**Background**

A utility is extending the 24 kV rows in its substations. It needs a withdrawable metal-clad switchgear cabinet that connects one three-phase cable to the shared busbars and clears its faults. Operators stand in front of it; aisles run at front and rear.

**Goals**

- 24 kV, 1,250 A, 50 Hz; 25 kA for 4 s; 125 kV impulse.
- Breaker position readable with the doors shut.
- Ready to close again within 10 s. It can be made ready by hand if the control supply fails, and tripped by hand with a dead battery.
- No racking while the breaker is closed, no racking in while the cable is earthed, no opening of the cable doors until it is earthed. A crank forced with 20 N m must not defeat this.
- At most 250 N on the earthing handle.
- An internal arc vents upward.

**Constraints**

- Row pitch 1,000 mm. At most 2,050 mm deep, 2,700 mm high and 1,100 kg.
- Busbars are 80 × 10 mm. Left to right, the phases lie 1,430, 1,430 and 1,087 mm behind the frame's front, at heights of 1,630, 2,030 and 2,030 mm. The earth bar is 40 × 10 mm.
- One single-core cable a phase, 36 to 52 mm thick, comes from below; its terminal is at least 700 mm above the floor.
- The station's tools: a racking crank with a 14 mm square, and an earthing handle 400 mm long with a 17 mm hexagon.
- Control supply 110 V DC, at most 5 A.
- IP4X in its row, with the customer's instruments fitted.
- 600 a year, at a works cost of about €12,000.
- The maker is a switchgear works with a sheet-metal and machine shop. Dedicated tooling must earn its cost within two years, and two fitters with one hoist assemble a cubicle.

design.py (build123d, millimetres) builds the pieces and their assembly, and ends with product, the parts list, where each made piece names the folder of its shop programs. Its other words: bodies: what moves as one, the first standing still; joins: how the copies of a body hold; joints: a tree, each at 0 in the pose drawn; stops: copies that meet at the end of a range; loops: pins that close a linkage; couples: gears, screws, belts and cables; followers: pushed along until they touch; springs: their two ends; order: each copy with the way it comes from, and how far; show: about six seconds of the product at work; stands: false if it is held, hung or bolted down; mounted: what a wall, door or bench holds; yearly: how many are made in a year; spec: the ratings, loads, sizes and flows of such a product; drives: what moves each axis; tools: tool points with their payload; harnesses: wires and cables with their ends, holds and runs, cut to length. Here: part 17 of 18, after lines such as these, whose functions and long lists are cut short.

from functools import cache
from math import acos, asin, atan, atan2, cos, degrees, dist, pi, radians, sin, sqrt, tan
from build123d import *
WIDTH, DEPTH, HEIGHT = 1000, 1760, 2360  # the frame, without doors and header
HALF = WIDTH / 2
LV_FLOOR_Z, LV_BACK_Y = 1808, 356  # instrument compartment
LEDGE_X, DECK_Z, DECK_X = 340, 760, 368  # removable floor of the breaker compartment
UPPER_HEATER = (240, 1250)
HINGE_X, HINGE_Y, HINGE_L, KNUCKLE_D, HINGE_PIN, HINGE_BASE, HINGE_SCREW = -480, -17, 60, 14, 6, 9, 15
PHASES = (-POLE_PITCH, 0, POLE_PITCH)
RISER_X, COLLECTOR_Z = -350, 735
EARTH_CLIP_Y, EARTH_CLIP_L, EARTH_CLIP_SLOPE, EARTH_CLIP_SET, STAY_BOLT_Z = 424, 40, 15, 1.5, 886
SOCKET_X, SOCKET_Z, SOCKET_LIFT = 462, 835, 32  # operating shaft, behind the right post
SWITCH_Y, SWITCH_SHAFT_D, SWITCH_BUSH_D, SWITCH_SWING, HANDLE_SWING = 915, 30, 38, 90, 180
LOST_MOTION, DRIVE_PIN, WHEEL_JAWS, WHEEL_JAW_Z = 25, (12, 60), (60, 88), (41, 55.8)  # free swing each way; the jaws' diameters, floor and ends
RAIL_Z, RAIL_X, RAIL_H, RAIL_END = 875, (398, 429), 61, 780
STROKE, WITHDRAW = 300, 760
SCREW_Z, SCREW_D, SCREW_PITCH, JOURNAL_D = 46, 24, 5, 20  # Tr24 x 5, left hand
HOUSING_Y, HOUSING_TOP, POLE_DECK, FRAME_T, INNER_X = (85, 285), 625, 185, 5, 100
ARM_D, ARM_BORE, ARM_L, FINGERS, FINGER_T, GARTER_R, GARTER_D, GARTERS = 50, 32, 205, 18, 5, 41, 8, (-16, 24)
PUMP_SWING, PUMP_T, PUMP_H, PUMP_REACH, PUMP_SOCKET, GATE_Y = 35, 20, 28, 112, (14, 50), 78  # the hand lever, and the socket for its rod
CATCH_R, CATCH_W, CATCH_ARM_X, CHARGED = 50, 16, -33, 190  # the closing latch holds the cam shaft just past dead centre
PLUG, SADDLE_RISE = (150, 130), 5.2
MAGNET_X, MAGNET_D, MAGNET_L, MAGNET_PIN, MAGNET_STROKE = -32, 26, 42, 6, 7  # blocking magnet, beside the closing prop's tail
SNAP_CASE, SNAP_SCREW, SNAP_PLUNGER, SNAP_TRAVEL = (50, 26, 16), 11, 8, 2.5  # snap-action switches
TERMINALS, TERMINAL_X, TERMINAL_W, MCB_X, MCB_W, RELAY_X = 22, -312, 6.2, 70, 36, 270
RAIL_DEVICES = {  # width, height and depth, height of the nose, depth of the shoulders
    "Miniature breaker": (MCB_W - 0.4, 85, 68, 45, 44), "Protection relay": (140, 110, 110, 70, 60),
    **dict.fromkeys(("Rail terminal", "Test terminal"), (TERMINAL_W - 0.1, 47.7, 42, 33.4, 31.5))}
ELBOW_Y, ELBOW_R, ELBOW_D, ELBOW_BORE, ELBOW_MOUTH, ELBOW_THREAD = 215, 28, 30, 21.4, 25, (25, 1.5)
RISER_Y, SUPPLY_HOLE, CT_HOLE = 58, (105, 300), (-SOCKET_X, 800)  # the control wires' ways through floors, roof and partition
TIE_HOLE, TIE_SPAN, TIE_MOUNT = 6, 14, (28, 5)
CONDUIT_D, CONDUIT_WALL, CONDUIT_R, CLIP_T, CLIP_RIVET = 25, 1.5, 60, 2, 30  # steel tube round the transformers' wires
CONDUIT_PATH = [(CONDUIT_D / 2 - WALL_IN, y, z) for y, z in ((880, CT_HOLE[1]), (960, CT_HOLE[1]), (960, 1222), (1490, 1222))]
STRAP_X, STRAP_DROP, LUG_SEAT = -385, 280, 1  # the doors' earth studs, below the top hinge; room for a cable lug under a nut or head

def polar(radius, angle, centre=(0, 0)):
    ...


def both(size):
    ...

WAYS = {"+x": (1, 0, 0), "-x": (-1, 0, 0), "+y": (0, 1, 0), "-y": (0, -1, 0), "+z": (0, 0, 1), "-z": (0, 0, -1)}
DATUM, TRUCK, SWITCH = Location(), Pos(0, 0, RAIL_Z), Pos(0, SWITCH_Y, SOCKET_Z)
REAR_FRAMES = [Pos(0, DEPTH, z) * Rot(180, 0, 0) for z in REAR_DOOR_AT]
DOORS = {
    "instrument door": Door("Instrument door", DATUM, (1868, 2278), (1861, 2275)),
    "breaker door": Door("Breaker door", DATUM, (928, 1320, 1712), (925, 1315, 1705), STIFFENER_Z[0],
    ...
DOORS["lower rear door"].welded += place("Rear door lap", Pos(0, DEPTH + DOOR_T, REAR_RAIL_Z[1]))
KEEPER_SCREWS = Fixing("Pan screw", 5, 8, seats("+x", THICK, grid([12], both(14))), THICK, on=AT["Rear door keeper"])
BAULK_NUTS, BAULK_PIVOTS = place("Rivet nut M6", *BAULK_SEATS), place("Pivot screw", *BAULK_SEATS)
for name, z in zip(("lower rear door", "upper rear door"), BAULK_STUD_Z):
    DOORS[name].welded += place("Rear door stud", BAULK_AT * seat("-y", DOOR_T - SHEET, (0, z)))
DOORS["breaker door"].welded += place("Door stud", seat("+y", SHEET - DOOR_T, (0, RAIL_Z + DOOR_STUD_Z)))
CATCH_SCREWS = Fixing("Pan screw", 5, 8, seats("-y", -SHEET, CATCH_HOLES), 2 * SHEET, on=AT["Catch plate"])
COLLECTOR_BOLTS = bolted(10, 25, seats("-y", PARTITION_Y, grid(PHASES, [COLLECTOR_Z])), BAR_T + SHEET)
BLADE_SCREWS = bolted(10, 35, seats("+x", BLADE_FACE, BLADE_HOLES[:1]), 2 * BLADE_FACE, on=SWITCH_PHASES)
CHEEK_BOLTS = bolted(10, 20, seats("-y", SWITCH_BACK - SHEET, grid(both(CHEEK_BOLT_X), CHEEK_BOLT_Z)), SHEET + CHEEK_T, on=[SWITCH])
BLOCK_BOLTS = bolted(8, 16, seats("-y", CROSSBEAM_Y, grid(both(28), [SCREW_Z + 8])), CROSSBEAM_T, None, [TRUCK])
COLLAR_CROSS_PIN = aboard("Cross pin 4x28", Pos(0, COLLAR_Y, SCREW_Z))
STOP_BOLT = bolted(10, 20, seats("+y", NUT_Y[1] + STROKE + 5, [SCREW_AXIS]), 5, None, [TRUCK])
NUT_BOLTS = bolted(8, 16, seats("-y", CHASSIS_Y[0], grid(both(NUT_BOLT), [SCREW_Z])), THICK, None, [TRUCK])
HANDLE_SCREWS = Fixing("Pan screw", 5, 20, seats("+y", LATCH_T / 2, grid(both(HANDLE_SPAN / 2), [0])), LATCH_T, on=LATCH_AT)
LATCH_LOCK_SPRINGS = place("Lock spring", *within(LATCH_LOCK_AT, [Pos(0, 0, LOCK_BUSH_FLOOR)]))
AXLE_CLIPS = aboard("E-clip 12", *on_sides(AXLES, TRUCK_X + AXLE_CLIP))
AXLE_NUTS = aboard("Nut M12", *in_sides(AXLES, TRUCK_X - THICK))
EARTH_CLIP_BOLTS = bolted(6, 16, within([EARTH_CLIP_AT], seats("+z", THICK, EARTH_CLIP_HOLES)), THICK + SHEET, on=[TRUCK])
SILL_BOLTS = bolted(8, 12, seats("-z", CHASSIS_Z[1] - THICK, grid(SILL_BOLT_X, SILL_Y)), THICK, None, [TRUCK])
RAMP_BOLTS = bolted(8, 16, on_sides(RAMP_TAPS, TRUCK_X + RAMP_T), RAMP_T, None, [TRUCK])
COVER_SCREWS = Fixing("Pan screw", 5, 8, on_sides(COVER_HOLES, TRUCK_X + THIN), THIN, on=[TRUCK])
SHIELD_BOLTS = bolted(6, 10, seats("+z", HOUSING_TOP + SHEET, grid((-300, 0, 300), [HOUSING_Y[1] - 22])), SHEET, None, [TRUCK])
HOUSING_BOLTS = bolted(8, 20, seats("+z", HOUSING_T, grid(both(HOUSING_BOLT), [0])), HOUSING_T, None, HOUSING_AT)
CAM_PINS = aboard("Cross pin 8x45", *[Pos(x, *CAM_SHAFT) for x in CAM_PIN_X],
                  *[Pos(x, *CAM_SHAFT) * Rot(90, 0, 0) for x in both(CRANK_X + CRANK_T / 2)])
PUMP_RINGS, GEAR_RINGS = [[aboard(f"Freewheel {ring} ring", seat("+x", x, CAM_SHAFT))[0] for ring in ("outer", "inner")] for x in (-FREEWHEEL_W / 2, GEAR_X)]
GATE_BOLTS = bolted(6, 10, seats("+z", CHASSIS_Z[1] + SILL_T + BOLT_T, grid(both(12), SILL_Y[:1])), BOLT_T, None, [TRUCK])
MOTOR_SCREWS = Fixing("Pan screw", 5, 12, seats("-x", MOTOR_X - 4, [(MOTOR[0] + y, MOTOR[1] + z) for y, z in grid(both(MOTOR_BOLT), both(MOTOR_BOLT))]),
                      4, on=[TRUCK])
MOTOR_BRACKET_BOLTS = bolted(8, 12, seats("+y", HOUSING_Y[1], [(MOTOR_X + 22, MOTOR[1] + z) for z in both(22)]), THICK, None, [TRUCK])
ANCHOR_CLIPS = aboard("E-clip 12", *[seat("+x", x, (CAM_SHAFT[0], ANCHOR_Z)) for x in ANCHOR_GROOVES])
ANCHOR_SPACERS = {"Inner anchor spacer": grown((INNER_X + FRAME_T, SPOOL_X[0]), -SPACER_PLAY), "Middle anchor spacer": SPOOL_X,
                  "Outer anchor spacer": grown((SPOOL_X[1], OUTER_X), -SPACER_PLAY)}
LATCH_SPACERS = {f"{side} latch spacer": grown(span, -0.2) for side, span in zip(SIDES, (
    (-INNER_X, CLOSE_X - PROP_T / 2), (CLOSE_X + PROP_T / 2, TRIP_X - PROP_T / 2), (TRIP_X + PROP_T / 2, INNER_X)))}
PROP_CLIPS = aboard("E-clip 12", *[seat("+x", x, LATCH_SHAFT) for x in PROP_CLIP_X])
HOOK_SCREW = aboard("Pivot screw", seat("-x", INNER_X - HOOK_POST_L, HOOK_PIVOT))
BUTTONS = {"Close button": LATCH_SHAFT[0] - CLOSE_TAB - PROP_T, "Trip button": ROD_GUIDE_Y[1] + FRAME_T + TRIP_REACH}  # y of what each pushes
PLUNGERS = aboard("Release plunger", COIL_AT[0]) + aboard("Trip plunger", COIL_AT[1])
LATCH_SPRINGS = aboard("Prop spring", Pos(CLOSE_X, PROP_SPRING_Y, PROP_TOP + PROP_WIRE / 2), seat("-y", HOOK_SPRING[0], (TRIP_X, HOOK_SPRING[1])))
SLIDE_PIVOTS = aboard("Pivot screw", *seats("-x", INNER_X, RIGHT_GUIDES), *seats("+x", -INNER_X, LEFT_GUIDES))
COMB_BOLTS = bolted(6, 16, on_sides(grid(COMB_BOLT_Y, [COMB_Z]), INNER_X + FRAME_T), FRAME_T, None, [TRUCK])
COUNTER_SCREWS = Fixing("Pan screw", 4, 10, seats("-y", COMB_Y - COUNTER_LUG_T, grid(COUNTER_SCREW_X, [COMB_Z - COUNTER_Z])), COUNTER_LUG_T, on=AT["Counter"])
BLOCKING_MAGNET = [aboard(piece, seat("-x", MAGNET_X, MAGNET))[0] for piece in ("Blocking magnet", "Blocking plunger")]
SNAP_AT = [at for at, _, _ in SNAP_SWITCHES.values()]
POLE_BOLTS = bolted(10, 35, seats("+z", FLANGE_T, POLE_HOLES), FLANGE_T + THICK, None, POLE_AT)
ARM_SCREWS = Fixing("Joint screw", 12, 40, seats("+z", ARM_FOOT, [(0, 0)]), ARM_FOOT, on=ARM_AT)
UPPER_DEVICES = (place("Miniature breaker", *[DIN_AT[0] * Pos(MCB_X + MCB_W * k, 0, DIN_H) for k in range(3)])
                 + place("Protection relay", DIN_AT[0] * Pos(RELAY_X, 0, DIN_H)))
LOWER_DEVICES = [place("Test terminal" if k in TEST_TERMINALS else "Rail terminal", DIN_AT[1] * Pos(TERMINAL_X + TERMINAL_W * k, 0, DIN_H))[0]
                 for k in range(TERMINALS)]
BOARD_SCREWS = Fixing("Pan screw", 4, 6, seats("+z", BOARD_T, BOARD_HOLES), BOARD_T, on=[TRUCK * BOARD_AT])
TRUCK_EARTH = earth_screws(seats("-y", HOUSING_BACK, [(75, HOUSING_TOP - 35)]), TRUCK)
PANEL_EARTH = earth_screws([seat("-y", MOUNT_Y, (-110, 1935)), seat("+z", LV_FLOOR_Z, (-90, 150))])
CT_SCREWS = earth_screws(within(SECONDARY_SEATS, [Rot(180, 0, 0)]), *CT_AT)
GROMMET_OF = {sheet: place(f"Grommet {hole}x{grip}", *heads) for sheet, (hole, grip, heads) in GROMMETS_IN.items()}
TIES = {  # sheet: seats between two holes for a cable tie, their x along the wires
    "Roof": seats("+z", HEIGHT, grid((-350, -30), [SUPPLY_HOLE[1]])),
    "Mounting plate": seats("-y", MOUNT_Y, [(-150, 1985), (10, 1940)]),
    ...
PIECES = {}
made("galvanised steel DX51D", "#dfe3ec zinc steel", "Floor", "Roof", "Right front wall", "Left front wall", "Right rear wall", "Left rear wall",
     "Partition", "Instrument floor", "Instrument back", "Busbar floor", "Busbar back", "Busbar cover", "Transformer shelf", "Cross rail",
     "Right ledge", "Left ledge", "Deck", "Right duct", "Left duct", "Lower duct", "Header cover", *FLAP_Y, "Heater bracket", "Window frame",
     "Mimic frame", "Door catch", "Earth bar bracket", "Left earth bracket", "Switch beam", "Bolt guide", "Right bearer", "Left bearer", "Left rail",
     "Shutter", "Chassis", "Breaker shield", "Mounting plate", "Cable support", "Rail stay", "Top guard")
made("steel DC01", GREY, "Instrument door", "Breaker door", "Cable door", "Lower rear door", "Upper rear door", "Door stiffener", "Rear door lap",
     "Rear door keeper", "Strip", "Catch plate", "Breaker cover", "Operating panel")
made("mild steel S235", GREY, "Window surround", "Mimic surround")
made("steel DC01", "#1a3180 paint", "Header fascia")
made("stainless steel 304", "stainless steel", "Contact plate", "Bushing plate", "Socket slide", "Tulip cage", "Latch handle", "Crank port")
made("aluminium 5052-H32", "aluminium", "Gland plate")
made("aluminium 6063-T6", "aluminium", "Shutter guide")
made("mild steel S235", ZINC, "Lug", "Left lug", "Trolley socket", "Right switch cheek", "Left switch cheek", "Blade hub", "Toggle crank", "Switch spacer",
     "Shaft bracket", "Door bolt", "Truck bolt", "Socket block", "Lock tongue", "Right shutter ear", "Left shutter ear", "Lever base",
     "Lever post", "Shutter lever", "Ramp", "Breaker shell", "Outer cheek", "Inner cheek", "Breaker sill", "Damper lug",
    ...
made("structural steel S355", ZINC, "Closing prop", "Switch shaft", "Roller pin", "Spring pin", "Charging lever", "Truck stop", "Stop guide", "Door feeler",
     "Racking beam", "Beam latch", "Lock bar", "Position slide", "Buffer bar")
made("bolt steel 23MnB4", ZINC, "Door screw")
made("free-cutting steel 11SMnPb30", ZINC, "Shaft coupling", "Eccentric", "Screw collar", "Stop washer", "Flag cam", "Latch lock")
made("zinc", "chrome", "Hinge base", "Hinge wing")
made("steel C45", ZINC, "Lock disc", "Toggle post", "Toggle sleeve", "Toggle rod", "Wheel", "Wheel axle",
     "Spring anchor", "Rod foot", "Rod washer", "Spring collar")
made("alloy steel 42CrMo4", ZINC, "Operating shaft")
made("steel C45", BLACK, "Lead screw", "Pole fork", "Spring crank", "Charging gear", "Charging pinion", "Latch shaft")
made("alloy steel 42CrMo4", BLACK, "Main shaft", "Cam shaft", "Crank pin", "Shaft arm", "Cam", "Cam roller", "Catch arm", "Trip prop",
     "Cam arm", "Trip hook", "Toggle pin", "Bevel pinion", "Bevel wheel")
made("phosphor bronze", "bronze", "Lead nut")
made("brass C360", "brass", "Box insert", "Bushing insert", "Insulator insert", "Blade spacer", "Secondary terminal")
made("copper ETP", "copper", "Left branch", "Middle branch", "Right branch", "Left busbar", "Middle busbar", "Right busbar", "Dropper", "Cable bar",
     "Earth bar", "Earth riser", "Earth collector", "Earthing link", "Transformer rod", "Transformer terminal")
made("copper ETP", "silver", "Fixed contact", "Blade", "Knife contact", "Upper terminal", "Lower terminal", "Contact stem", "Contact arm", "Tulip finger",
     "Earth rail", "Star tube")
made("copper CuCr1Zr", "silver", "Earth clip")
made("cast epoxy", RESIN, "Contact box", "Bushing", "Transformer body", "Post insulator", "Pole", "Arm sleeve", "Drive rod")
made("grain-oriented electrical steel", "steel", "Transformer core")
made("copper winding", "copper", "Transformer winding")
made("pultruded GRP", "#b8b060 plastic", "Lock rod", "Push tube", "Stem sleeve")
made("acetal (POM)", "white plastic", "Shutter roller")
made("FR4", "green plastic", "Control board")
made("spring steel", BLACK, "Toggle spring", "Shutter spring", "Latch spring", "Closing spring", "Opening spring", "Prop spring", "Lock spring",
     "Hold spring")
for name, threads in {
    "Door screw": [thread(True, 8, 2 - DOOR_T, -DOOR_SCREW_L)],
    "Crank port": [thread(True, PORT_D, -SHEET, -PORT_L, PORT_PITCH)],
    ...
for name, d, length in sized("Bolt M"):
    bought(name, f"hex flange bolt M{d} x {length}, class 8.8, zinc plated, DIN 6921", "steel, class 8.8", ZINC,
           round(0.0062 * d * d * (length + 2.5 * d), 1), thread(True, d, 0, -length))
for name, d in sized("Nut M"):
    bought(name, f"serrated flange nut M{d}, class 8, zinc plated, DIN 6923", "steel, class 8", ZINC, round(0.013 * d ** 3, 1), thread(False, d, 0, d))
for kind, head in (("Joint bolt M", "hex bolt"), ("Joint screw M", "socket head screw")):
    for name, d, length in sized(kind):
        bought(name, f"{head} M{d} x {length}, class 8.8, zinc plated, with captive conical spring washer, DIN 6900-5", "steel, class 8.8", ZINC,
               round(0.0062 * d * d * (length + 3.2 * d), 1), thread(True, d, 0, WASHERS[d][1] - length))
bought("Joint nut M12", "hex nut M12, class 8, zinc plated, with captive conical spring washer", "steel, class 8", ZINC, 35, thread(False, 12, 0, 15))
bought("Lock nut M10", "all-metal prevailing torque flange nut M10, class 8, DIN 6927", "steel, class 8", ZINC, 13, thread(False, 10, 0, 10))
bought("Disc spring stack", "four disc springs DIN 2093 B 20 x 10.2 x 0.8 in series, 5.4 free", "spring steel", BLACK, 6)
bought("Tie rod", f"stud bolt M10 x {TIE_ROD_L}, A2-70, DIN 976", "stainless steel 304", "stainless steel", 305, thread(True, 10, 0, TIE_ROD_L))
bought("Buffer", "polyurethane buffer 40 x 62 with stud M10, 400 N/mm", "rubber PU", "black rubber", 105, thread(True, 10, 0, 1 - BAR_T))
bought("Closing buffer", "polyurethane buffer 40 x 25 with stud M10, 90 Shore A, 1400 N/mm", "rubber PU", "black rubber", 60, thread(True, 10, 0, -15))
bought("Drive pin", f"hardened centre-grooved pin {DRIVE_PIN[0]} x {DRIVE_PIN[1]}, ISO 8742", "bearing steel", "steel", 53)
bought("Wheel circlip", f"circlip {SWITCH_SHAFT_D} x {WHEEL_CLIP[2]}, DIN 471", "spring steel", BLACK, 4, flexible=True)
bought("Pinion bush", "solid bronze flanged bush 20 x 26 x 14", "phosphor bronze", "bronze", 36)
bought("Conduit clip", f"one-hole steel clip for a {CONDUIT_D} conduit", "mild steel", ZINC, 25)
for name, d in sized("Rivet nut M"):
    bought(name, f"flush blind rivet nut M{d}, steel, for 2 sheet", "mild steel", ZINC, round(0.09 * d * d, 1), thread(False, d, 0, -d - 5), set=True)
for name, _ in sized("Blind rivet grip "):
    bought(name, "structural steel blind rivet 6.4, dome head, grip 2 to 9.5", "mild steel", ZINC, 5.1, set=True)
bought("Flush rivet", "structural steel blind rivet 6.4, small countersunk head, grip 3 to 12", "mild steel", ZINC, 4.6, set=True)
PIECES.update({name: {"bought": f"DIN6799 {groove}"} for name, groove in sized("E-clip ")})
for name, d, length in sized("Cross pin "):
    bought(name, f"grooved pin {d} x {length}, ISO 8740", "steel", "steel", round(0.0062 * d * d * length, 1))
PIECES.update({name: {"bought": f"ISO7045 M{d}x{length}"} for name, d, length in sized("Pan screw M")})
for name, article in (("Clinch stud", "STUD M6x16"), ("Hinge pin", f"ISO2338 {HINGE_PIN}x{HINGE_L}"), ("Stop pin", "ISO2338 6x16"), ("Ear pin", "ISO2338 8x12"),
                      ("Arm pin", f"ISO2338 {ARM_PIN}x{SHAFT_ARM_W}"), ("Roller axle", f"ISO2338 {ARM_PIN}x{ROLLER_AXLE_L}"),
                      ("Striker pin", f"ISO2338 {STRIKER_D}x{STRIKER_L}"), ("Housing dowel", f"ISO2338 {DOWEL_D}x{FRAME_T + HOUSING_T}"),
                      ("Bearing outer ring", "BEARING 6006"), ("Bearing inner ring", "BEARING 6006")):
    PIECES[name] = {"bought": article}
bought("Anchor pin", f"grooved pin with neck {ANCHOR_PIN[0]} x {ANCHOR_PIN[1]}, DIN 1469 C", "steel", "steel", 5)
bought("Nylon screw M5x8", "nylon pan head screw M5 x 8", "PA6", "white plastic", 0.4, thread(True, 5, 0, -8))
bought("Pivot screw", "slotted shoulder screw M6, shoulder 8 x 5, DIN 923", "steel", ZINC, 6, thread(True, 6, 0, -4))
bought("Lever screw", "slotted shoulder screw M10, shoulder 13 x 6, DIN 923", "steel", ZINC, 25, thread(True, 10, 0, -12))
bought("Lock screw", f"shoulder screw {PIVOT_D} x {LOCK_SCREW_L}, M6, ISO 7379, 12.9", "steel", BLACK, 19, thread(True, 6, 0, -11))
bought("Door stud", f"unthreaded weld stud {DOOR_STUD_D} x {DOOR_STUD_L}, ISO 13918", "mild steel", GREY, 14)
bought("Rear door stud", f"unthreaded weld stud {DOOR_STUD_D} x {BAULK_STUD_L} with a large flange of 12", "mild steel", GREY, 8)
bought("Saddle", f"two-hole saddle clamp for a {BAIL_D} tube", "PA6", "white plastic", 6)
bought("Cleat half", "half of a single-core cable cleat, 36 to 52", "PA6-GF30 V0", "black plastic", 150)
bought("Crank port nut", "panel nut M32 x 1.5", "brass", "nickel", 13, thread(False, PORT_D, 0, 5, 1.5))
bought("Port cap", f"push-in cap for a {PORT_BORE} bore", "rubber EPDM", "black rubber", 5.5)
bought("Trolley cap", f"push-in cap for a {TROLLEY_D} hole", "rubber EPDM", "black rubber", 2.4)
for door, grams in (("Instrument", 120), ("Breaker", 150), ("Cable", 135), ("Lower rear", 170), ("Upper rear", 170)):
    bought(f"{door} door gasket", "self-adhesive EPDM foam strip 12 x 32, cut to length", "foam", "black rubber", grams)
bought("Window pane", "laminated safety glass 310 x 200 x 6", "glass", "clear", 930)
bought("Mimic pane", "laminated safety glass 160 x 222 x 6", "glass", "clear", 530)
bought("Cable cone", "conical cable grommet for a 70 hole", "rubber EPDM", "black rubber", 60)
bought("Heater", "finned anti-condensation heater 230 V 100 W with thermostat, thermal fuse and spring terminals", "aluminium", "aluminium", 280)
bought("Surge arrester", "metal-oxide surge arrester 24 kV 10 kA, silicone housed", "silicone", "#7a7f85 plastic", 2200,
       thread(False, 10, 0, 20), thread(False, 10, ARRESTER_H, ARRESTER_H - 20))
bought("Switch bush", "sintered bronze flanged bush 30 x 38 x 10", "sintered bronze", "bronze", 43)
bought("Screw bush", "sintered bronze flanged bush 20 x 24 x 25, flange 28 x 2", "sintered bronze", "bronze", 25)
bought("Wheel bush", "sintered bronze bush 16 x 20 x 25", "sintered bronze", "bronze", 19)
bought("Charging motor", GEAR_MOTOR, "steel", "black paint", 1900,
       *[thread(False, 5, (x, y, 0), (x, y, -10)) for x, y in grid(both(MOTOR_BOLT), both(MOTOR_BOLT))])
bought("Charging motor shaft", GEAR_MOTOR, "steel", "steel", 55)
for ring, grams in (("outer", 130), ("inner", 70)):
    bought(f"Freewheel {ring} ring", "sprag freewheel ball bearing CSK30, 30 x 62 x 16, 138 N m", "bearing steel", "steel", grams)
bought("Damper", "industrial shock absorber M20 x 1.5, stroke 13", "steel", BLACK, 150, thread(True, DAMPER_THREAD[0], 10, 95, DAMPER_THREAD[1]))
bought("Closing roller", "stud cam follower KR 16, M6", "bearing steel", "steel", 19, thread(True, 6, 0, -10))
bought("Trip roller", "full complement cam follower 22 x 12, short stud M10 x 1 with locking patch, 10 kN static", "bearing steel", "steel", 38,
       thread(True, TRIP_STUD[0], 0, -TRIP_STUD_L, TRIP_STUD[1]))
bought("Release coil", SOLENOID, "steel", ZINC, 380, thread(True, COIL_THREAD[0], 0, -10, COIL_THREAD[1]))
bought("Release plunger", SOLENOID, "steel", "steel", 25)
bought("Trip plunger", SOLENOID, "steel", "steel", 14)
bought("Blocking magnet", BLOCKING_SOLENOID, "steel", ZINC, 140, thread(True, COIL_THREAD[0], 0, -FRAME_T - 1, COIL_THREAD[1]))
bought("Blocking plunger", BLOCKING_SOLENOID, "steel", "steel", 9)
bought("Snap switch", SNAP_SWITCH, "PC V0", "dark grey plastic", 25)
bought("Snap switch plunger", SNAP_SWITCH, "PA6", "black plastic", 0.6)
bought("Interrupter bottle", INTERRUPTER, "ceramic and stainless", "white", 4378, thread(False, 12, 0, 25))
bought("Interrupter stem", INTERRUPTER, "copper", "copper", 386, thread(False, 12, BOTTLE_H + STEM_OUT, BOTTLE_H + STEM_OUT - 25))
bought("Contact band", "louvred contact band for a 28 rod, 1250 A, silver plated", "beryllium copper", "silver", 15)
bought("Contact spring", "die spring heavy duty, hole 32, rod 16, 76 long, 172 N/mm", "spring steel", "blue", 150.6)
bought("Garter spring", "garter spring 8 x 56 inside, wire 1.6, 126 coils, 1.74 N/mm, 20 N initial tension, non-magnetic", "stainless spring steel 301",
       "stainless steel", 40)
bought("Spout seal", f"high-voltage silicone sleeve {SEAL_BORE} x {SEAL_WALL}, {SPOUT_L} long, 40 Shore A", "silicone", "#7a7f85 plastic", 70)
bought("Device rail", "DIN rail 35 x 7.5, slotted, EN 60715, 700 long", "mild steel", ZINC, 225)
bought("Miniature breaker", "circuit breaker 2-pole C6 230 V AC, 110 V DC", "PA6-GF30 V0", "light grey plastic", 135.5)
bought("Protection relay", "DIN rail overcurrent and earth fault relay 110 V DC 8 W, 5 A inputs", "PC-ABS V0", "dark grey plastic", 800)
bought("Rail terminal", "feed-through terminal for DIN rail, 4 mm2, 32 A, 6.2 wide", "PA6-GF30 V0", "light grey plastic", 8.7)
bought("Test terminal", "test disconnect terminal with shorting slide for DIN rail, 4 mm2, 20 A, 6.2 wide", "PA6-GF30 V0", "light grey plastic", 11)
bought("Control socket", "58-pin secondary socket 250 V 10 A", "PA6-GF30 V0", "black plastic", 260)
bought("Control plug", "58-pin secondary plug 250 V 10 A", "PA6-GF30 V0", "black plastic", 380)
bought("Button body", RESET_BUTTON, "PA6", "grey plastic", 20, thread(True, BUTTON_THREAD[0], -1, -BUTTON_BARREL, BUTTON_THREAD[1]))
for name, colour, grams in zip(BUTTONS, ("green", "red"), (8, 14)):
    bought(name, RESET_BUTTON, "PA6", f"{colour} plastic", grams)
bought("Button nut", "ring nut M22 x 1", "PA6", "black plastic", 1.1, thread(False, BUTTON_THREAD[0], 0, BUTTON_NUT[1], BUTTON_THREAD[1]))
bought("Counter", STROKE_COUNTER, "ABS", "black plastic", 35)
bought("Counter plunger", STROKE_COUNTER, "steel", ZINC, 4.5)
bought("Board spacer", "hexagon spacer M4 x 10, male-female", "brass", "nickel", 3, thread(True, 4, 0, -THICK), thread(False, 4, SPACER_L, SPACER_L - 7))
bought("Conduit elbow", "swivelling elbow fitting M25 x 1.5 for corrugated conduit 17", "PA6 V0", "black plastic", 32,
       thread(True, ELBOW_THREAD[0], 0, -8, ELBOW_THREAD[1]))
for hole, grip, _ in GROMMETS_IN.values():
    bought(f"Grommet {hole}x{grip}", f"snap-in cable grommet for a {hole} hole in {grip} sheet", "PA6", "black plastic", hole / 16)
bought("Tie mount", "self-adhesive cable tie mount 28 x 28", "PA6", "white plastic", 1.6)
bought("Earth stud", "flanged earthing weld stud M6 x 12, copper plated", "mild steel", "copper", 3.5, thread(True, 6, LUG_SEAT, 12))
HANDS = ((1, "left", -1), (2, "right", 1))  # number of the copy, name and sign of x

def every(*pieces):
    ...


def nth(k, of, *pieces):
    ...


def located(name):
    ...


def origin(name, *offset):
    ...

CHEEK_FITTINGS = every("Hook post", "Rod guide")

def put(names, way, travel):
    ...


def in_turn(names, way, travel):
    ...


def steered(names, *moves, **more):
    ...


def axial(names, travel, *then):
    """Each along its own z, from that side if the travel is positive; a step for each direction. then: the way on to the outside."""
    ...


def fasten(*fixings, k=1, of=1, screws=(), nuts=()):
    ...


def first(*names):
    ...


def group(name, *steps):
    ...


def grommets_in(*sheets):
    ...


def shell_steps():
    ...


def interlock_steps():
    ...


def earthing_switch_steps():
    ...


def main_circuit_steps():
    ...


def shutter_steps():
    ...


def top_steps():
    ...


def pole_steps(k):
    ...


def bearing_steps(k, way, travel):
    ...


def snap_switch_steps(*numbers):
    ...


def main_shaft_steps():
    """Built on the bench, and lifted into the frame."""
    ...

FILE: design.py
def spring_drive_steps():
    return (main_shaft_steps() + put(every("Damper"), "+z", 100)
            + group("motor", first(*every("Charging motor", "Charging motor shaft")), put(["Motor bracket-1"], "-x", 60), fasten(MOTOR_SCREWS),
                    put(["Charging pinion-1"], "-x", 30)) + put(["@motor"], "-y", 220) + fasten(MOTOR_BRACKET_BOLTS)
            + group("position slide", first("Position slide-1"), put(["Slide jaw-1"], "-x", 20))
            + steered(["@position slide"], (0, -30, 0), (0, 0, 85), (-40, 0, 0), (0, -150, 0)) + axial(SLIDE_PIVOTS[:2], 12, (-50, 0, 0), (0, -220, 0))
            + group("charging gear", first("Charging gear-1"), put(GEAR_RINGS, "-x", 20)) + steered(["@charging gear"], (-24, 0, 0), (0, -200, 0))
            + put(every("Cam", "Catch arm", "Flag cam"), "-y", 200) + group("closing prop", first("Closing prop-1"), axial(["Closing roller-1"], 20))
            + steered(["@closing prop"], (20, 0, 0), (0, -150, 0))
            + put(["Lever gate-1"], "-y", 100) + fasten(GATE_BOLTS, screws=[(50, 0, 0), (0, -150, 0)])
            + group("charging lever", first("Charging lever-1"), put(PUMP_RINGS, "+x", 30)) + put(["@charging lever"], "-y", 200)
            + put(["Cam shaft-1"], "+x", 560) + bearing_steps(5, "-x", 50) + bearing_steps(6, "+x", 50)
            + axial(every("Housing dowel")[8:], 22, (0, 0, 70), (0, -200, 0)) + axial(HOUSING_BOLTS.screws[8:], 25)
            + axial(every("Spring crank"), 30) + axial(CAM_PINS, 50) + axial(every("Crank pin"), 30)
            + steered(["Spring flag-1"], (0, 0, 1), (0, -150, 0)) + steered(["Feeler-1"], (0, 0, 26), (0, -20, 0), (10, 0, 0), (0, -35, 0), (0, 0, -26), (0, -100, 0))
            + axial(SLIDE_PIVOTS[2:4], 12, (0, -220, 0)) + axial(SLIDE_PIVOTS[4:], 12, (0, 0, -25), (0, -220, 0))
            + put(["Anchor pin-1"], "+x", 50) + steered(["Trip hook-1"], (-15, 0, 0), (0, -150, 0), (-15, 0, 0), (0, -100, 0)) + axial(HOOK_SCREW, 12)
            + steered(["Trip prop-1"], (0, -4, -2), (-35, 0, 0), (0, -240, 0)) + steered(every(*LATCH_SPACERS), (0, -30, 0), (0, 0, -30), (0, -100, 0))
            + steered(["Latch shaft-1"], (230, 0, 0), (0, -100, 0)) + put(PROP_CLIPS, "-y", 60)
            + [step for k in (1, 2) for step in steered([f"Release coil-{k}", PLUNGERS[k - 1]], (0, 0, 78), (-40 * (k - 1), 0, 0), (0, -160, 0))]
            + snap_switch_steps(3, 5, 4) + in_turn(every(*ANCHOR_SPACERS), "-y", 150) + put(["Spring anchor-1"], "+x", 820) + put(ANCHOR_CLIPS, "-y", 30)
            + put(every("Closing spring", "Opening spring"), "-y", 150) + put(LATCH_SPRINGS[:1], "+x", 20) + put(LATCH_SPRINGS[1:], "-x", 20)
            + axial(BLOCKING_MAGNET, 9, (0, 0, 25), (0, -150, 0)) + steered(["Hold spring-1"], (12, 0, -14), (0, -220, 0))
            + steered(["Feeler guide-1"], (0, 0, 20), (0, -100, 0)) + fasten(COMB_BOLTS)
            + put(every("Counter", "Counter plunger"), "-y", 60) + fasten(COUNTER_SCREWS))


def cover_steps():
    return group("breaker cover", first("Breaker cover-1"), put(["Operating panel-1"], "-y", 30),
                 *[put([f"Button body-{k}", f"{button}-1"], "-y", 240) for k, button in enumerate(BUTTONS, 1)], put(every("Button nut"), "+y", 240))


def contact_arm_steps(k):
    fingers = [step for finger in nth(k, 6, "Tulip finger") for step in put([finger], tuple(Plane(located(finger)).x_dir), 30)]
    return (group(f"arm {k}", first(f"Contact arm-{k}"), put([f"Tulip cage-{k}"], "+y", 200), fingers,
                  [{"put": nth(k, 6, "Garter spring"), "in_place": "opened"}], in_turn(nth(k, 6, "Arm sleeve", "Spout seal"), "-y", 240))
            + put([f"@arm {k}"], "+y", 50))


def chassis_steps():
    latches = []
    for k, _, side in HANDS:
        latches += steered([f"Latch spring-{k}"], (9 * side, 0, 0), (0, 0, -11), (0, 40, 0), (0, 0, -40))
        latches += put([f"Beam latch-{k}"], (side, 0, 0), 360)
    return group("chassis", first("Chassis-1"), put(["Lead nut-1"], "+y", 40), fasten(NUT_BOLTS), axial(every("Wheel axle"), 30),
                 axial(AXLE_NUTS, 20), axial(every("Wheel bush"), 40), axial(every("Wheel"), 40), put(AXLE_CLIPS, "-y", 30),
                 group("racking beam", first("Racking beam-1"), axial(every("Lock bush"), -20),
                       put(every("Latch guide", "Feeler bar", "Lock bar"), "+y", 50), axial(LATCH_LOCK_SPRINGS, 80),
                       axial(every("Latch lock"), 60), in_turn(every("Screw block", "Screw bush"), "+y", 50), fasten(BLOCK_BOLTS), latches,
                       axial(every("Latch handle"), 30), fasten(HANDLE_SCREWS), put(["Lead screw-1"], "+y", 80), put(["Screw collar-1"], "-y", 40),
                       axial(COLLAR_CROSS_PIN, 50), axial(every("Lock spring")[:2], 60), put(["Screw lock-1"], "-y", 60),
                       axial(every("Lock screw"), 70)),
                 put(["@racking beam"], "-y", 400), put(["Stop washer-1"], "-z", 80), fasten(STOP_BOLT), axial(every("Striker pin"), 20),
                 snap_switch_steps(1, 2), grommets_in("Chassis"), put(["Earth clip-1"], "-z", 80), axial(EARTH_CLIP_BOLTS.screws, 20),
                 *[axial([nut], 12, (0, y, 0), (0, 0, -80)) for nut, y in zip(EARTH_CLIP_BOLTS.nuts, both(EARTH_CLIP_L / 2))])

def truck_steps():
    return (group("truck", first("Breaker shell-1"), put(every("Pole seat"), "-z", 120),
                  put(every("Inner cheek"), "-y", 420), put(every("Coil shelf", "Damper lug"), "-y", 220), put(CHEEK_FITTINGS, "-x", 20),
                  put(["Magnet lug-1"], "-y", 100),
                  put(every("Breaker sill"), "-z", 30), put(["Outer cheek-1"], "-x", 30), put(["Outer cheek-2"], "+x", 30),
                  *[pole_steps(k) for k in (1, 2, 3)], fasten(POLE_BOLTS), grommets_in("Coil shelf", "Inner cheek"),
                  axial(every("Board spacer", "Conduit elbow"), 20), axial(["Control board-1"], 220), fasten(BOARD_SCREWS, TRUCK_EARTH), spring_drive_steps(),
                  *[contact_arm_steps(k) for k in range(1, 7)], axial(ARM_SCREWS.screws, ARM_L + 80),
                  chassis_steps(), put(["@chassis"], "-z", 100), fasten(SILL_BOLTS),
                  *[put(nth(k, 2, "Ramp"), (side, 0, 0), 30) for k, _, side in HANDS],
                  cover_steps(), put(["@breaker cover"], "-y", 260), put(["Breaker shield-1"], "+z", 200),
                  fasten(RAMP_BOLTS, COVER_SCREWS, SHIELD_BOLTS))
            + put(["@truck"], "-y", WITHDRAW) + axial(["Control plug-1"], 60))


def door_steps(name, *fittings):
    door = DOORS[name]
    inside, out = ("-y", "+y") if door.frame in REAR_FRAMES else ("+y", "-y")
    laps = [part for part in door.welded if part in every("Rear door lap")]
    *pins, top_pin = sorted(door.pins, key=lambda pin: origin(pin)[2])
    return (axial(door.nuts, 20)
            + group(name, first(door.leaf), put([part for part in door.welded if part not in laps], inside, 40), put(laps, out, 20),
                    *[put(layer, inside, 40) for layer in (door.panes, door.frames, door.frame_screws, door.earth_nut)], put(door.wings, "-x", 30),
                    fasten(door.wing_screws), axial(door.screws, 40), put(door.clips, "-x", 20), *fittings, put([door.gasket], inside, 40))
            + put([f"@{name}"], out, 100) + put(pins, "+z", HINGE_L + 5) + put([top_pin], "-z", HINGE_L + 5))


ORDER = (shell_steps() + interlock_steps() + earthing_switch_steps() + main_circuit_steps() + shutter_steps() + top_steps() + truck_steps()
         + door_steps("instrument door") + door_steps("breaker door", axial(["Crank port-1"], 20), axial(["Crank port nut-1"], 30), axial(["Port cap-1"], 20))
         + door_steps("cable door") + steered(["Door catch-1"], (0, 0, -300), (0, 100, 0), (-250, 0, 0), (0, DEPTH, 0))
         + put(["Catch plate-1"], "-y", 20) + fasten(CATCH_SCREWS)
         + axial(BAULK_NUTS, 20) + steered(["Door baulk-1"], (-20, 0, 0), (0, -60, 0)) + axial(BAULK_PIVOTS, 12)
         + door_steps("upper rear door") + door_steps("lower rear door") + put(["Rear door keeper-1"], "+x", 60) + fasten(KEEPER_SCREWS))

# ================================================================ wiring
HARNESSES = []
BOARD_TERMINALS = {  # the nets of each block, from pin 1
    "J1": ("C+", "SERVICE", "TRIP", "C-", "CLOSE", "M-", "M+", "TEST"), "J2": ("C+", "TEST"), "J3": ("M+", "MOTOR", "PERMIT", "CLOSING"),
    "J4": ("SERVICE", "C+"), "J5": ("SHUT", "C-", "C-", "OPEN"), "J6": ("CLOSING", "OPEN"), "J7": ("MOTOR", "M-"), "J8": ("TRIP", "SHUT"),
    "J9": ("C+", "C-")}
PLUG_NETS, FIELD_NETS = BOARD_TERMINALS["J1"], ("HL", "HN", "HL", "HN", "IA", "IB", "IC", "IN")
BREAKER_NETS, RELAY_NETS = ("C+", "C-", "M+", "M-", "HL", "HN"), (*FIELD_NETS[4:], "C+", "C-", "CLOSE", "TRIP", "TEST", "SERVICE")
SIGNAL_NETS, EARTHED_NETS = ("CLOSED1", "CLOSED2", "OPENED1", "OPENED2"), ("EARTHED1", "EARTHED2")  # volt-free, for lamps and the station
WIRES = {net: kind for nets, kind in (  # size, colour and steady current
    (("IA", "IB", "IC", "IN"), ("2.5 mm2 black", 5)), (("L", "HL"), ("1.5 mm2 brown", 0.9)), (("N", "HN"), ("1.5 mm2 blue", 0.9)),
    (("PE",), ("2.5 mm2 flex green-yellow",))) for net in nets}


def wire(net, start, end):
    return [net, start, end, *WIRES.get(net, ("1 mm2 flex grey", 2))]


def harness(name, ends, holds, runs, wires, **more):
    HARNESSES.append({"name": name, "ends": ends, "holds": holds, "runs": runs, "wires": wires, **more})


def wire_end(name, by, offset, out, row="+x", **more):
    """Place and ways are given on the copy."""
    out, row = [list(Vector(origin(name, *WAYS[way])) - Vector(origin(name))) for way in (out, row)]
    return {"on": name, "by": by, "at": origin(name, *offset), "out": out, "row": row, **more}


def lug(screw, d, out):
    return {"on": screw, "by": f"ring M{d}", "at": origin(screw, 0, 0, -LUG_SEAT), "out": list(WAYS[out]), "row": list(Plane(located(screw)).z_dir)}


def mouths(devices, side, pitch):
    """The row of clamps above (+y) or below (-y) some neighbours on a rail."""
    middle = devices[len(devices) // 2]
    _, height, _, _, shoulder = RAIL_DEVICES[middle.rsplit("-", 1)[0]]
    x = (origin(devices[0])[0] + origin(devices[-1])[0]) / 2 - origin(middle)[0]
    return wire_end(middle, "ferrule", (x, WAYS[side][1] * height / 2, shoulder / 2), side, pitch=pitch)


def tied(name, at, rise):
    return {"tie": name, "at": list((at * Pos(0, 0, rise)).position), "along": list(Plane(at).x_dir)}


def tie(piece, k, bundle, frame=DATUM, copy=1):
    return tied(f"{piece}-{copy}", frame * TIES[piece][k], bundle / 2)


def on_mount(k, bundle):
    return tied(f"Tie mount-{k}", located(f"Tie mount-{k}"), TIE_MOUNT[1] + bundle / 2)


def breakout(at, along):
    return {"at": list(at), "along": list(WAYS[along])}


def sleeved(*via):
    return {"via": list(via), "cover": "sleeve"}


def laced(*via):
    return {"via": list(via), "cover": "ties"}


def board_lead(name, block, far_end, *via, holds=None, after="Hold spring-1"):
    """From a terminal block of the control board to one device on the truck."""
    harness(name, {"board": {"board": "Control board-1", "ref": block}, "device": far_end}, holds or {}, [["board", *via, "device"]],
            [wire(net, f"board.{k}", f"device.{k}") for k, net in enumerate(BOARD_TERMINALS[block], 1)], after=after)


def switch_end(k):
    return wire_end(f"Snap switch-{k}", "ferrule", (0, -SNAP_CASE[1] / 2, SNAP_CASE[2] / 2), "-y", pitch=8)


# ---------------------------------------------------------------- cubicle
harness("Supply", {"bus": {"by": "open", "at": [-HALF + 10, SUPPLY_HOLE[1], HEIGHT + 10], "out": [1, 0, 0]},
                   "breakers": mouths(UPPER_DEVICES[:3], "+y", MCB_W / 2)},
        {"t1": tie("Roof", 0, 17), "t2": tie("Roof", 1, 17)},
        [{"via": ["bus", 145, "t1", 330, "t2", 450, [SUPPLY_HOLE[0] - 35, SUPPLY_HOLE[1], HEIGHT + 35], [*SUPPLY_HOLE, HEIGHT],
                  [*SUPPLY_HOLE, HEIGHT - 50], "breakers"], "cover": "conduit 12"}],
        [[net, f"bus.{k}", f"breakers.{k}", f"2.5 mm2 {colour}", 3] for k, (net, colour) in
         enumerate((("+110V", "red"), ("-110V", "blue")) * 2 + (("L", "brown"), ("N", "blue")), 1)], after=GROMMET_OF["Roof-1"][0])
TERMINAL_NETS = FIELD_NETS + PLUG_NETS
harness("Panel", {"x": mouths(LOWER_DEVICES[2:18], "+y", TERMINAL_W), "breakers": mouths(UPPER_DEVICES[:3], "-y", MCB_W / 2),
                  "relay": mouths(UPPER_DEVICES[3:], "-y", 7.62), "earth": lug(PANEL_EARTH.screws[0], 5, "+z")},
        {"t1": tie("Mounting plate", 0, 16), "t2": tie("Mounting plate", 1, 16)},
        [laced("x", 140, "t1", 175, "t2", 130, "breakers"), laced("t2", 310, [170, 295, 1910], "relay"), ["t1", 65, "earth"]],
        [wire(net, f"breakers.{BREAKER_NETS.index(net) + 1}", f"x.{k}") for k, net in enumerate(TERMINAL_NETS, 1) if net in BREAKER_NETS]
        + [wire(net, f"x.{TERMINAL_NETS.index(net) + 1}", f"relay.{k}") for k, net in enumerate(RELAY_NETS, 1)]
        + [["IN>PE", "x.8", "earth.1", *WIRES["PE"]]], after=PANEL_EARTH.screws[1])
harness("Socket", {"x": mouths(LOWER_DEVICES[10:], "-y", TERMINAL_W), "socket": wire_end("Control socket-1", "solder", (0, 0, 0), "-z", pitch=6),
                   "earth": lug(PANEL_EARTH.screws[1], 5, "+x")},
        {"t1": tie("Instrument floor", 1, 11)}, [laced("socket", 190, "t1", 330, "x"), ["t1", 95, "earth"]],
        [*[wire(net, f"x.{k}", f"socket.{k}") for k, net in enumerate(PLUG_NETS + SIGNAL_NETS, 1)], wire("PE", "earth.1", "socket.13")],
        after=PANEL_EARTH.screws[1])
RISER = [-SOCKET_X, RISER_Y]
CONDUIT_BENDS = (((CONDUIT_PATH[1][1] - CONDUIT_R, CONDUIT_PATH[1][2] + CONDUIT_R), (-90, -45, 0)),
                 ((CONDUIT_PATH[2][1] + CONDUIT_R, CONDUIT_PATH[2][2] - CONDUIT_R), (180, 135, 90)))
harness("Field", {"x": mouths(LOWER_DEVICES[:10], "-y", TERMINAL_W),
                  "low heater": wire_end("Heater-1", "ferrule", (0, 60, 2), "+y", pitch=5),
                  "high heater": wire_end("Heater-2", "ferrule", (0, -60, 2), "-y", pitch=5),
                  "earthed": switch_end(len(SNAP_AT) + 1),
                  **{f"s{k}": lug(screw, 5, "+z") for k, screw in enumerate(CT_SCREWS.screws, 1)}},
        {"floor": tie("Instrument floor", 0, 12), "duct": breakout([*RISER, UPPER_HEATER[1] - 70], "-z"), "ledge": breakout([*RISER, RAIL_Z - 30], "-z"),
         "l1": tie("Left ledge", 0, 11), "l2": tie("Left ledge", 1, 11), "f1": on_mount(1, 9), "f2": on_mount(2, 9), "wall": on_mount(3, 7),
         **{name: {"by": "Conduit-1", "at": list(Vector(CONDUIT_PATH[k]) + (0, y, 0)), "along": [0, 1, 0]} for name, k, y in (("c1", 0, 8), ("c2", -1, -8))},
         "guide": tie("Bolt guide", 0, 7), "d1": tie("Left duct", 0, 12), "d2": tie("Left duct", 1, 12),
         **{f"ct{k + 1}": tie("Transformer shelf", k, 11) for k in range(3)}},
        [["x", 190, "floor"], laced("floor", 305, [-440, 90, LV_FLOOR_Z + 35], [*RISER, LV_FLOOR_Z], "d1"),
         {"via": ["d1", 255, "d2", 267, "duct", 350, "ledge"], "in": "Left duct-1"},
         sleeved("duct", 280, origin(GROMMET_OF["Left duct-1"][0]), [-SOCKET_X, 190, 1125], "high heater"),
         sleeved("ledge", 955, [*RISER, DECK_Z], [*RISER, 50], "f1", 725, "f2", 280, [460, 130, 40], "low heater"),
         sleeved("ledge", 205, "l1", 465, "l2", 225, origin(GROMMET_OF["Partition-1"][0]), "c1"),
         {**sleeved("c1", 970, *[[CONDUIT_PATH[0][0], *polar(CONDUIT_R, angle, centre)] for centre, angles in CONDUIT_BENDS for angle in angles], "c2"),
          "in": "Conduit-1"},
         sleeved("c2", 220, [-470, 1572, 1230], "ct1", 285, "ct2", 285, "ct3"),
         sleeved("f2", 440, [480, RISER_Y, 70], "wall", 465, [470, 185, 600], [450, 180, 660], "guide", 155, [320, 90, 660], "earthed"),
         *[[f"ct{k // 2 + 1}", (200, 230)[k % 2], [origin(screw)[0], 1572, 1205], f"s{k + 1}"] for k, screw in enumerate(CT_SCREWS.screws)]],
        [wire(net, f"x.{k}", to) for k, (net, to) in
         enumerate(zip(EARTHED_NETS + FIELD_NETS, ("earthed.1", "earthed.2", "high heater.1", "high heater.2", "low heater.1", "low heater.2",
                                                   "s1.1", "s3.1", "s5.1", "s2.1")), 1)]
        + [wire("IN", "s2.1", "s4.1"), wire("IN", "s4.1", "s6.1")], after=PANEL_EARTH.screws[1])
for k, x in enumerate(PHASES):
    harness(f"Blade braid {k + 1}", {"blade": lug(BLADE_SCREWS.screws[k], 10, "-y"),
                                     "bar": {**lug(COLLECTOR_BOLTS.screws[k], 10, "-z"), "at": origin(COLLECTOR_BOLTS.nuts[k]), "row": [0, 1, 0]}}, {},
            [["blade", 300, [x + 75, 875, COLLECTOR_Z - 30], [x + 40, 860, COLLECTOR_Z - 95], "bar"]],
            [["PE", "blade.1", "bar.1", "120 mm2 flex green-yellow"]], after=CHEEK_BOLTS.nuts[-1])
for name, door in DOORS.items():
    post_screw = door.earth_screw.screws[0]
    harness(f"{name.capitalize()} strap", {"door": lug(door.earth_nut[0], 6, "-z"), "post": {**lug(post_screw, 5, "-z"), "after": post_screw}}, {},
            [["door", 260, "post"]], [["PE", "door.1", "post.1", "6 mm2 flex green-yellow"]], after=post_screw)

# ---------------------------------------------------------------- truck
ELBOW_Z = RAIL_Z + HOUSING_TOP + ELBOW_R + 6
harness("Umbilical", {"plug": {**wire_end("Control plug-1", "heavy-duty 58", (-90, 0, 38), "-x", "+y"), "on": "Control socket-1", "drawn": "Control plug-1"},
                      "board": {"board": "Control board-1", "ref": "J1"}, "earth": lug(TRUCK_EARTH.screws[0], 5, "-x"), "signal": switch_end(5)},
        {"elbow": {"by": "Conduit elbow-1", "at": [-ELBOW_R - ELBOW_MOUTH / 2, ELBOW_Y, ELBOW_Z], "along": [1, 0, 0]},
         "inside": {**breakout(origin("Conduit elbow-1", 0, 0, -12), "-z"), "body": "truck"}},
        [{"via": ["plug", 980, [-260, PLUG[1], 1740], [-365, 170, 1640], [-260, ELBOW_Y, ELBOW_Z], "elbow"], "cover": "conduit 17"},
         ["elbow", 70, "inside", 80, "board"], ["inside", 105, "earth"], ["inside", 175, [85, 205, RAIL_Z + 545], "signal"]],
        [*[wire(net, f"plug.{k}", f"board.{k}") for k, net in enumerate(PLUG_NETS, 1)], wire("PE", "plug.13", "earth.1"),
         *[wire(net, f"plug.{len(PLUG_NETS) + k}", f"signal.{k}") for k, net in enumerate(SIGNAL_NETS, 1)]], after="Hold spring-1")
board_lead("Motor switch lead", "J3", switch_end(3), 190)
board_lead("Auxiliary switch lead", "J5", switch_end(4), 190)
board_lead("Closing coil lead", "J6", wire_end("Release coil-1", "lead", (0, 19, 20), "+y", pitch=3), 95)
board_lead("Trip coil lead", "J8", wire_end("Release coil-2", "lead", (0, 19, 20), "+y", pitch=3), 110)
board_lead("Motor lead", "J7", wire_end("Charging motor-1", "lead", (0, -27, -80), "-y", "+z", pitch=3), 205, origin(GROMMET_OF["Coil shelf-1"][0]))
board_lead("Blocking magnet lead", "J9", wire_end(BLOCKING_MAGNET[0], "lead", (MAGNET_D / 2, 0, 30), "+x", "+z", pitch=3), 195,
           origin(GROMMET_OF["Coil shelf-1"][1]))
for k, name, block, drop in ((1, "Test switch lead", "J2", 325), (2, "Service switch lead", "J4", 285)):
    board_lead(name, block, switch_end(k), 160, origin(GROMMET_OF[f"Inner cheek-{k}"][0], 0, 0, -15), "high", 131, "middle", 85, "low", drop,
               origin(GROMMET_OF["Chassis-1"][k - 1], 0, 0, 10), origin(GROMMET_OF["Chassis-1"][k - 1], 0, 0, -15), "under", 145,
               origin(f"Snap switch-{k}", -35, -35, 25), after=SILL_BOLTS.screws[0],
               holds={**{hold: tie("Inner cheek", n, 6, TRUCK, k) for n, hold in enumerate(("high", "middle", "low"), 3 * k - 3)},
                      "under": tie("Chassis", k - 1, 6, TRUCK)})

# ================================================================ product
RACKED_IN = 360 * STROKE / SCREW_PITCH
MOTOR_CHARGE = CHARGED - PUMP_SWING  # what one stroke of the hand lever leaves to the motor
JAWS_MEET, DEAD_CENTRE = [turn * HANDLE_SWING / SWITCH_SWING for turn in (LOST_MOTION, LOST_MOTION + SWITCH_SWING / 2)]  # of the earthing handle
product = {
    "name": "24 kV withdrawable metal-clad switchgear cubicle",
    "yearly": 600,
    "pieces": PIECES,
